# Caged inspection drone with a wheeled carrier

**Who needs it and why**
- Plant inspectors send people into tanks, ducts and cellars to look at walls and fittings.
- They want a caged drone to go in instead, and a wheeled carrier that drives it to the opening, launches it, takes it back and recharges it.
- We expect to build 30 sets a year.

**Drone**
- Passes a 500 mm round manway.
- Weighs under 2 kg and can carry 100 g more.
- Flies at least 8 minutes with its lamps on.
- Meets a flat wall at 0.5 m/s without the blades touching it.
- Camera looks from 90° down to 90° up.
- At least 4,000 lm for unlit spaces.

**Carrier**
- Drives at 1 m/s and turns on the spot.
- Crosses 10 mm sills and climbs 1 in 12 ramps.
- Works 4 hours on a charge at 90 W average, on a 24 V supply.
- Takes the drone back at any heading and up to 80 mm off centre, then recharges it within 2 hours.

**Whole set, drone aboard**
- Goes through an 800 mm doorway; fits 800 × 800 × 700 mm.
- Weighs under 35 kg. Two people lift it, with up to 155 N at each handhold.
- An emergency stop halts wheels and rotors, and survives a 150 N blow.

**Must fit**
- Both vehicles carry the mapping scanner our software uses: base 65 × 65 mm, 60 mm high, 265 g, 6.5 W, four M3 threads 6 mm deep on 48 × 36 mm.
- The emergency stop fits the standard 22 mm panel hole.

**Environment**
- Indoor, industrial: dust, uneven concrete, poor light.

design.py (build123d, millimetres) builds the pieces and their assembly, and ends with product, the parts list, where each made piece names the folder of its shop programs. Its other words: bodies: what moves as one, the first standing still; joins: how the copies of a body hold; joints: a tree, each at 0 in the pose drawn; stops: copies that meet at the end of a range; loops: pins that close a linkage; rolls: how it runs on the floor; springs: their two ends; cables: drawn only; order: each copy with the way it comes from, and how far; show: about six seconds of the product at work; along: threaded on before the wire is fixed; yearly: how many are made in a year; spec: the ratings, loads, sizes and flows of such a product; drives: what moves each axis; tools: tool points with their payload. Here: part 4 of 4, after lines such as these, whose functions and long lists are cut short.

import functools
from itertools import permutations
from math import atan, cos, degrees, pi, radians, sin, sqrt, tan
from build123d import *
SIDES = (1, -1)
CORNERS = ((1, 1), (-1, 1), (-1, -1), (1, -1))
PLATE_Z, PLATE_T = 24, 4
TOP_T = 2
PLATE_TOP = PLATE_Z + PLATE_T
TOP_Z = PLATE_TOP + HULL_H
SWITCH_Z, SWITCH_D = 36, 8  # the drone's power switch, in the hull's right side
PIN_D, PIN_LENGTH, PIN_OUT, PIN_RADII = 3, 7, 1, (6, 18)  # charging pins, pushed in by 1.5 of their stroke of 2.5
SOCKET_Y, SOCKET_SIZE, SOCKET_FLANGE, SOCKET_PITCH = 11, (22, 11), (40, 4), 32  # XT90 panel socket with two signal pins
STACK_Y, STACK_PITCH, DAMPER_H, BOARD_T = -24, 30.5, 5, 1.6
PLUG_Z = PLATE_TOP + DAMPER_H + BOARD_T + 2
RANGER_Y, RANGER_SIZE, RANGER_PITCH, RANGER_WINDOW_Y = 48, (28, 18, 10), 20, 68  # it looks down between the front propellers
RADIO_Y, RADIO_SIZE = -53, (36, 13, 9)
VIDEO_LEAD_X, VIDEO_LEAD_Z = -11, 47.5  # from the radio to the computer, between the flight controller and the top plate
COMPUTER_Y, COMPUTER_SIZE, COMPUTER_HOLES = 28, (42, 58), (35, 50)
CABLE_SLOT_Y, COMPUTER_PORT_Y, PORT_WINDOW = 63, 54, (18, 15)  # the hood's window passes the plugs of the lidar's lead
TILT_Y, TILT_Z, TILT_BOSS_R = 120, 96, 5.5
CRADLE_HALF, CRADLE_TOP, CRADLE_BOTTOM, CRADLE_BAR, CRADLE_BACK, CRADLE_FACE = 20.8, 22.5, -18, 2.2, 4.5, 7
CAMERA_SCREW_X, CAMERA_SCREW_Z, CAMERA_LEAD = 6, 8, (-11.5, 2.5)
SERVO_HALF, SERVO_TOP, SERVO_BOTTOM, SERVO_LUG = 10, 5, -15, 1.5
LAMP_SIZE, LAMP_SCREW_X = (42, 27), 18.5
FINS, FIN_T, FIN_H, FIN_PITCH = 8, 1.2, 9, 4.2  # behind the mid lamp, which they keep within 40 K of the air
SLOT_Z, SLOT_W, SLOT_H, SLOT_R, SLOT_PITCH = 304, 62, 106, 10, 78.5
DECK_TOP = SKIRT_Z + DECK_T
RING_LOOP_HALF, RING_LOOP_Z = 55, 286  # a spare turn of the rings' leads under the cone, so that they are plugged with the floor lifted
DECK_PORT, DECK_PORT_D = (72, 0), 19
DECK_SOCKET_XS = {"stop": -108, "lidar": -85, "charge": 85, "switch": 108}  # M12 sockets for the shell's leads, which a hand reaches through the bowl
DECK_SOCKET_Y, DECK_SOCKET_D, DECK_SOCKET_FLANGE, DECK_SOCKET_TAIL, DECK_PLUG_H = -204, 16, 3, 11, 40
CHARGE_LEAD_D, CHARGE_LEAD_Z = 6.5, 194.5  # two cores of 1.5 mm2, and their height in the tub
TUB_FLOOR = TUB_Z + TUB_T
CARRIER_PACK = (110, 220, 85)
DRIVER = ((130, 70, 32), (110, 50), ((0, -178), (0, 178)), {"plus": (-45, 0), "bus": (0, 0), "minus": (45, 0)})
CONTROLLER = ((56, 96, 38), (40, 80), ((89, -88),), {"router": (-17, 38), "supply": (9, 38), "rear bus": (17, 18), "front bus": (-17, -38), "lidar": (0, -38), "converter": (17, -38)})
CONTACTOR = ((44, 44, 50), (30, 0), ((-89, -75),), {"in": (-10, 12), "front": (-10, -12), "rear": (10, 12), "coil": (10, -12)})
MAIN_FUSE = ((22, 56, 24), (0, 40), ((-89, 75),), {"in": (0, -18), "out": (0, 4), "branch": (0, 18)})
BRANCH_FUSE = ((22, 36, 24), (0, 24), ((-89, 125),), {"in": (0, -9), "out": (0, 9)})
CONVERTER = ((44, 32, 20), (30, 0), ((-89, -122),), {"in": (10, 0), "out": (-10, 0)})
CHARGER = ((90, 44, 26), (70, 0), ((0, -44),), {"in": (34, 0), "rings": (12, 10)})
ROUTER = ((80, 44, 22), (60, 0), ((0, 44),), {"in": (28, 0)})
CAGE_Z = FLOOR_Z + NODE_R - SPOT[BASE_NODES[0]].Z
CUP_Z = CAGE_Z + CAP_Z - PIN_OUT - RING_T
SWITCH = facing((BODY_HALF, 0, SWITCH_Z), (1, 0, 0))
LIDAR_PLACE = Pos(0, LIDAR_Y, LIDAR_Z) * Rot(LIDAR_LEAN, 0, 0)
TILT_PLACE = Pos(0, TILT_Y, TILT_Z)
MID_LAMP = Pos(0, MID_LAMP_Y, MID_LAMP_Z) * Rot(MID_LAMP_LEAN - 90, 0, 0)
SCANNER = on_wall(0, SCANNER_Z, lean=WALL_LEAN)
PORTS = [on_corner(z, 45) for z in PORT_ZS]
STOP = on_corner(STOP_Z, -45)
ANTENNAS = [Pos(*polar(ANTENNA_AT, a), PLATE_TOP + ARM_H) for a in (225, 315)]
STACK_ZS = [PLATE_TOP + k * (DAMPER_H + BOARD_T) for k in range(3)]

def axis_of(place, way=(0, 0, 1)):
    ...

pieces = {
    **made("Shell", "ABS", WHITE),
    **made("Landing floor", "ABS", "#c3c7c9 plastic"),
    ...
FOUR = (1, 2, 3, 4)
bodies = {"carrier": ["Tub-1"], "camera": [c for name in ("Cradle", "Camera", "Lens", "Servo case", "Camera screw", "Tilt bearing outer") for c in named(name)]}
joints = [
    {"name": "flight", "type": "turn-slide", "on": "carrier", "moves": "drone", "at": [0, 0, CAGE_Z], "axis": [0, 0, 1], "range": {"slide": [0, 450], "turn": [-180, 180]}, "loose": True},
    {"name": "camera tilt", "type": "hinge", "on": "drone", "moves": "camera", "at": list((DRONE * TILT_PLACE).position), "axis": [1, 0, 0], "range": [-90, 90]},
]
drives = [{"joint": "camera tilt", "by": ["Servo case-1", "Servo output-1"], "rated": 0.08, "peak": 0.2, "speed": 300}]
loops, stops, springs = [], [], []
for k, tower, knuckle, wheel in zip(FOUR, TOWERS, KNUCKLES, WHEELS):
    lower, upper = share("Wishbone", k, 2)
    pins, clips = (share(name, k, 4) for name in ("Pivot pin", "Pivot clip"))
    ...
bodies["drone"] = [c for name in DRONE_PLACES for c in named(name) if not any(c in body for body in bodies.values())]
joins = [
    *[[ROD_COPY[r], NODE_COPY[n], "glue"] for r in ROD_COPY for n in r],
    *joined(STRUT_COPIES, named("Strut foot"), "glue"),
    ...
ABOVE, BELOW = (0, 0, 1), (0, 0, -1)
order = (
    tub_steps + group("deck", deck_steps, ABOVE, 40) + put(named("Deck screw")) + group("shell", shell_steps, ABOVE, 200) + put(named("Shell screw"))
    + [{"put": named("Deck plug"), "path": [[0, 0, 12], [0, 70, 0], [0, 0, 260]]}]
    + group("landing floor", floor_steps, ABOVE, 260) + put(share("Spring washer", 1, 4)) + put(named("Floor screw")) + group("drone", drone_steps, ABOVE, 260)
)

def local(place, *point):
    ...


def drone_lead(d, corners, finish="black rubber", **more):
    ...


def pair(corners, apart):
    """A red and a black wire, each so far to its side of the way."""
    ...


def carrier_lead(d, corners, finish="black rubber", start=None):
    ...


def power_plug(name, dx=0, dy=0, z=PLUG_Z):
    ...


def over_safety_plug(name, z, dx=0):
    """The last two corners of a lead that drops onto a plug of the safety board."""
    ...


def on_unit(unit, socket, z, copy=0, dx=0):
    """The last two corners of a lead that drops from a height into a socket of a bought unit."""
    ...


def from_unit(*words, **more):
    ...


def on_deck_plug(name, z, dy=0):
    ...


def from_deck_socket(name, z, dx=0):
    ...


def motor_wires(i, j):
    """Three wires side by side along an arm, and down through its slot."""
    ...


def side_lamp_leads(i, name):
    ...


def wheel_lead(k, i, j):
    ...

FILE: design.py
def ring_lead(r, aside, finish):
    """From the charger once round the inside of the cone, and up to its ring."""
    rise = from_unit(CHARGER, "rings", RING_LOOP_Z - aside, dx=aside)
    half, (_, y, z) = RING_LOOP_HALF, rise[-1]
    return carrier_lead(2.5, [*rise, (half, y, z), (half, half, z), (-half, half, z), (-half, 0, z), (r, 0, z), (r, 0, CUP_Z)], finish)


def through_deck(dx, top, bottom):
    x, y = DECK_PORT
    return [(x + dx, y, top), (x + dx, y, bottom)]


RED, BLUE, MOTOR_WIRE = "#b8241c rubber", "#2f6fb5 rubber", 1.8
FC_Z, FC_FRONT, COMPUTER_Z = STACK_ZS[2] + 2, STACK_Y + 18.5, TOP_Z + TOP_T + 8
RANGER_WAY = [(0, RANGER_Y + RANGER_SIZE[1] / 2, 19), (0, RANGER_WINDOW_Y - 2, 19), (0, RANGER_WINDOW_Y - 2, 30), (-11, 22, 30), (-11, 17, FC_Z), (-5, 4, FC_Z), (-5, FC_FRONT, FC_Z)]
VIDEO_WAY = [(RADIO_Y, PLATE_TOP + RADIO_SIZE[2]), (RADIO_Y, VIDEO_LEAD_Z), (CABLE_SLOT_Y, VIDEO_LEAD_Z), (CABLE_SLOT_Y, COMPUTER_Z), (COMPUTER_PORT_Y + 3, COMPUTER_Z)]
F, PACK_X, PACK_Y = TUB_FLOOR, CARRIER_PACK[0] / 2, CARRIER_PACK[1] / 2
# Drone rails. The drone switch lies across the socket's signal pins: opened, it shuts the pack's output, so that rotors and all else are dead; the pack still charges.
#   14.4 V, 20 A hovering, 56 A at full thrust, 102 A for a moment with all four motors at peak torque; the pack gives 70 A lasting and 140 A for 5 s, and trips only above that.
#     XT90 socket, 12 AWG pair to the speed controller (4 x 45 A, set to 25 A a motor; a motor takes 4 A hovering, 13 A at full thrust), 18 AWG pair to the power board (7 A fuse).
#   14.4 V, 1.3 A, power board: computer with its fan, and through its switched output the lidar, whose lead also carries its Ethernet.
#   9 V, 3.3 A, 5 A step-down converter on the power board, which holds down to 10 V in: mid lamp and side lamps, 5,000 lm, switched separately; the side boards feed the bars on their lips.
#   The rotors' air cools the lamps, so they burn only while the rotors run.
#   5 V, 2 A, second converter on the power board: servo, flight controller, radio, rangefinder. The camera takes 5 V from the computer's USB.
#   Each motor has three silicone wires of 0.5 mm2 along its arm. The flight controller drives speed controller, servo, lamp switches and the computer's sleep input.
#   The rangefinder reports to the flight controller on a serial pair beside its supply. The radio has supply and control on one lead from the flight controller, and video and maps on a USB lead from the computer.
#   16.8 V, 4 A, charging pins in the cap: their tails are soldered to the pack's charging pads, whose ideal diode drops 20 mV, so that the cells reach 4.2 V.
#   In the dock computer, lidar and camera sleep once the data is sent; 0.2 A is left, under the 0.45 A at which the charge ends. After ten idle minutes on dead rings the pack shuts off, and the charger wakes it.
# Carrier rails, 21 to 29.4 V. The power switch wakes the battery's protection board; the charging socket feeds its fused port with up to 10 A, on two cores of 1.5 mm2.
#   24 V, 40 A, battery through main fuse and contactor: two twin drivers (2 x 15 A; a hub motor peaks at 7 A). A wheel's lead has three phases of 0.75 mm2, and fine cores for Hall sensors, encoder and brake.
#   24 V, 5 A, main fuse through the 7.5 A branch fuse beside it to the safety board, and back to the battery: computer (which feeds router and converter), contactor coil through the stop button, relay to the dock charger.
#   12 V, 0.6 A, lidar converter: the carrier's lidar.
#   The stop button opens the coil, so the wheels lose their supply and the brakes close. The computer reads it and, unless it is pressed, sends the drone a permit 20 times a second.
#   The rotors can be armed and run only on that permit, in the dock and out of it; after 0.5 s without one the flight controller cuts them, and they stay locked until they are armed again.
#   The rings are dead until the computer closes the relay.
# The motors' and the battery's wires are soldered; all other leads end in keyed plugs, and a wheel's parts outside its gland. Of the plugs only those on the deck are drawn
cables = [
    *[drone_lead(4.5, [(i * 4, SOCKET_Y - SOCKET_SIZE[1] / 2, 34.5), (i * 4, STACK_Y + 20, 34.5)], finish) for i, finish in zip(SIDES, (RED, "black rubber"))],
    *[drone_lead(1.8, [(i * 2, SOCKET_Y + SOCKET_SIZE[1] / 2, 35.6), power_plug("battery", i * 2, 0, 35.6)], finish) for i, finish in zip(SIDES, (RED, "black rubber"))],
    *pair([local(SWITCH, 0, 0, -9), (19, 0, SWITCH_Z), (15, SOCKET_Y, SWITCH_Z), (SOCKET_SIZE[0] / 2, SOCKET_Y, SWITCH_Z)], (0, 0, 0.45)),
    *[wire for i, j in CORNERS for wire in motor_wires(i, j)],
    drone_lead(1, [(20, STACK_Y + 3, 33.8), (25, STACK_Y + 3, 33.8), (25, STACK_Y + 3, FC_Z), (18.5, STACK_Y + 3, FC_Z)]),
    drone_lead(1.6, [(5, FC_FRONT, FC_Z), (5, 6, FC_Z), power_plug("control", 0, -7, PLUG_Z + 0.5), power_plug("control", 0, -3, PLUG_Z + 0.5)]),
    drone_lead(1.2, [(0, FC_FRONT, FC_Z), (0, COMPUTER_Y - 10, FC_Z), (0, COMPUTER_Y - 10, TOP_Z + TOP_T + 4)]),
    *pair(RANGER_WAY, (0.45, 0, 0)),
    drone_lead(1, [(x + 1.5, y, z) for x, y, z in RANGER_WAY]),
    drone_lead(1.2, [(0, RADIO_Y, PLATE_TOP + RADIO_SIZE[2]), (0, RADIO_Y, FC_Z), (0, STACK_Y - 18.5, FC_Z)]),
    drone_lead(1.5, [(VIDEO_LEAD_X, y, z) for y, z in VIDEO_WAY]),
    *[drone_lead(1, [(i * 18, RADIO_Y + 5, 35), (i * 27, -46, 35), (i * 40, -40, 33.4), local(at, 0, 0, -6.6), local(at, 0, 0, -3)]) for i, at in zip((-1, 1), ANTENNAS)],
    drone_lead(1.6, [power_plug("computer", z=PLUG_Z + 5), power_plug("computer", z=COMPUTER_Z), (6, COMPUTER_PORT_Y + 3, COMPUTER_Z)], RED),
    drone_lead(4, [local(LIDAR_PLACE, 0, 41.5, 12), local(LIDAR_PLACE, 0, 56, 12), (0, 25, 125), (0, COMPUTER_PORT_Y, 104), (0, COMPUTER_PORT_Y, COMPUTER_Z + 2)], bend=8),
    *pair([local(MID_LAMP, -LAMP_SCREW_X, -13.5, 4.6), local(MID_LAMP, -LAMP_SCREW_X, -18.5, 4.6), (-2 * FIN_PITCH, 93.5, 77), power_plug("mid lamp", 0, 13), power_plug("mid lamp", 0, 3)], (0.5, 0, 0)),
    *side_lamp_leads(1, "right lamp"),
    *side_lamp_leads(-1, "left lamp"),
    drone_lead(1.2, [(-SERVO_HALF, TILT_Y, TILT_Z), (-14.5, TILT_Y, TILT_Z), (-14.5, 88.5, TILT_Z), power_plug("servo", 0, 16), power_plug("servo", 0, 3)], start="camera"),
    drone_lead(1.5, [local(TILT_PLACE, CAMERA_LEAD[0], CRADLE_FACE, CAMERA_LEAD[1]), (CAMERA_LEAD[0], 86, TILT_Z + CAMERA_LEAD[1]), (5, 88, 47.5), (-6, CABLE_SLOT_Y, 47.5), (-6, CABLE_SLOT_Y, COMPUTER_Z), (-6, COMPUTER_PORT_Y + 3, COMPUTER_Z)], start="camera"),
    carrier_lead(5, [(-PACK_X, 22, F + 56), (-89, 22, F + 56), *on_unit(MAIN_FUSE, "in", F + 56)], RED),
    carrier_lead(5, [*from_unit(MAIN_FUSE, "out", F + 84), *on_unit(CONTACTOR, "in", F + 84)], RED),
    carrier_lead(5, [*from_unit(CONTACTOR, "front", F + 72), (-99, -178, F + 72), *on_unit(DRIVER, "plus", F + 72)], RED),
    carrier_lead(5, [*from_unit(CONTACTOR, "rear", F + 70), (-79, 178, F + 70), *on_unit(DRIVER, "plus", F + 70, 1)], RED),
    *[carrier_lead(5, [(45, j * PACK_Y, F + 50), *on_unit(DRIVER, "minus", F + 50, j > 0)]) for j in SIDES],
    *[wheel_lead(k, i, j) for k, (i, j) in zip(FOUR, CORNERS)],
    carrier_lead(3, [*from_unit(MAIN_FUSE, "branch", F + 36), *on_unit(BRANCH_FUSE, "in", F + 36)], RED),
    carrier_lead(3, [*from_unit(BRANCH_FUSE, "out", F + 40), *over_safety_plug("supply", F + 40, -2)], RED),
    carrier_lead(3, [(PACK_X, 100, F + 48), (85, 100, F + 48), *over_safety_plug("supply", F + 48, 2)]),
    carrier_lead(3.5, [local(STOP, 0, 0, -36), local(STOP, 0, 0, -66), (DECK_SOCKET_Y, DECK_SOCKET_Y, 295), *on_deck_plug("stop", 295)]),
    carrier_lead(3.5, [*from_deck_socket("stop", F + 80), (DECK_SOCKET_XS["stop"], -140, F + 80), (114, -140, F + 80), *over_safety_plug("stop", F + 80)]),
    carrier_lead(2.5, [*from_unit(CONTACTOR, "coil", F + 95), (100, -75, F + 95), *over_safety_plug("coil", F + 95)]),
    carrier_lead(3.5, [*from_unit(CHARGER, "in", DECK_TOP + 42), *through_deck(3, DECK_TOP + 42, F + 60), *over_safety_plug("charger", F + 60)], RED),
    *[ring_lead(r, aside, finish) for r, aside, finish in zip(PIN_RADII, (-2, 2), (RED, "black rubber"))],
    carrier_lead(4, [*from_unit(ROUTER, "in", DECK_TOP + 42), *through_deck(-3, DECK_TOP + 42, F + 74), *on_unit(CONTROLLER, "router", F + 74)], BLUE),
    carrier_lead(3, [*from_unit(CONTROLLER, "supply", F + 52), *over_safety_plug("computer", F + 52)]),
    carrier_lead(2.5, [*from_unit(CONTROLLER, "front bus", F + 58), *on_unit(DRIVER, "bus", F + 58)]),
    carrier_lead(2.5, [*from_unit(CONTROLLER, "rear bus", F + 60), (117, -40, F + 60), (117, 178, F + 60), *on_unit(DRIVER, "bus", F + 60, 1)]),
    carrier_lead(3, [*from_unit(CONTROLLER, "converter", F + 66), (80, -150, F + 66), (-50, -150, F + 66), *on_unit(CONVERTER, "in", F + 66)], RED),
    carrier_lead(3, [*from_deck_socket("lidar", F + 50, -2), *on_unit(CONVERTER, "out", F + 50)], RED),
    carrier_lead(3, [*from_deck_socket("lidar", F + 44, 2), (62, -196, F + 44), (89, -160, F + 50), *on_unit(CONTROLLER, "lidar", F + 50)], BLUE),
    *[carrier_lead(3, [local(SCANNER, i * 2.5, -41.5, 16), local(SCANNER, i * 2.5, -84 + 6 * i, 16), (i * 9, -304, SLOT_Z + 8 * i), (i * 9, DECK_SOCKET_Y + 1.6 * i, SLOT_Z + 8 * i),
                       *on_deck_plug("lidar", SLOT_Z + 8 * i, 1.6 * i)]) for i in SIDES],
    carrier_lead(CHARGE_LEAD_D, [local(PORTS[0], 0, 0, -22), local(PORTS[0], 0, 0, -90), *on_deck_plug("charge", 300)], RED),
    carrier_lead(CHARGE_LEAD_D, [*from_deck_socket("charge", CHARGE_LEAD_Z), (45, -165, CHARGE_LEAD_Z), (45, -PACK_Y, CHARGE_LEAD_Z)], RED),
    carrier_lead(3, [local(PORTS[1], 0, 0, -22), local(PORTS[1], 0, 0, -88), *on_deck_plug("switch", 288)]),
    carrier_lead(3, [*from_deck_socket("switch", F + 61), (100, -180, F + 61), (36, -135, F + 61), (36, -PACK_Y, F + 61)]),
]


def flying(turns, height, heading=0, tilt=0):
    return {**{f"rotor {k}": 360 * turns for k in FOUR}, "flight.slide": height, "flight.turn": heading, "camera tilt": tilt}


product = {
    "name": "Caged confined-space inspection drone with wheeled carrier",
    "yearly": 30,
    "pieces": pieces,
    "bodies": bodies,
    "joins": joins,
    "joints": joints,
    "loops": loops,
    "stops": stops,
    "springs": springs,
    "drives": drives,
    "tools": [{"on": "Main plate-1", "at": [0, 0, CAGE_Z + PLATE_Z], "payload_kg": 0.1}],
    "rolls": {"along": [0, -1, 0], "wheels": [[f"wheel {k}", f"Tyre-{k}"] for k in FOUR]},
    "cables": cables,
    "order": order,
    "show": [
        {"move": {"roll": 300}, "seconds": 1},
        {"move": flying(2, 0), "light": True, "seconds": 0.5},
        {"move": flying(7, 430), "seconds": 1.1},
        {"move": flying(12, 430, -135), "seconds": 1},
        {"move": flying(15, 430, -135, 70), "seconds": 0.6},
        {"move": flying(20, 430, -135, -70), "seconds": 1},
        {"move": flying(24, 430), "seconds": 0.8},
        {"move": flying(29, 0), "seconds": 1.1},
    ],
    "spec": {
        "grams": 31400, "size": [None, None, None], "volts": 24, "watts": 90, "run_hours": 4, "use": "indoor, industrial",
        "loads": [  # carried by two hand cups; a blow on the stop button
            {"on": "Hand cup-2", "newtons": 155, "way": list(ABOVE)},
            {"on": "Stop button-1", "newtons": 150, "way": axis_of(STOP, BELOW)},
        ],
    },
}
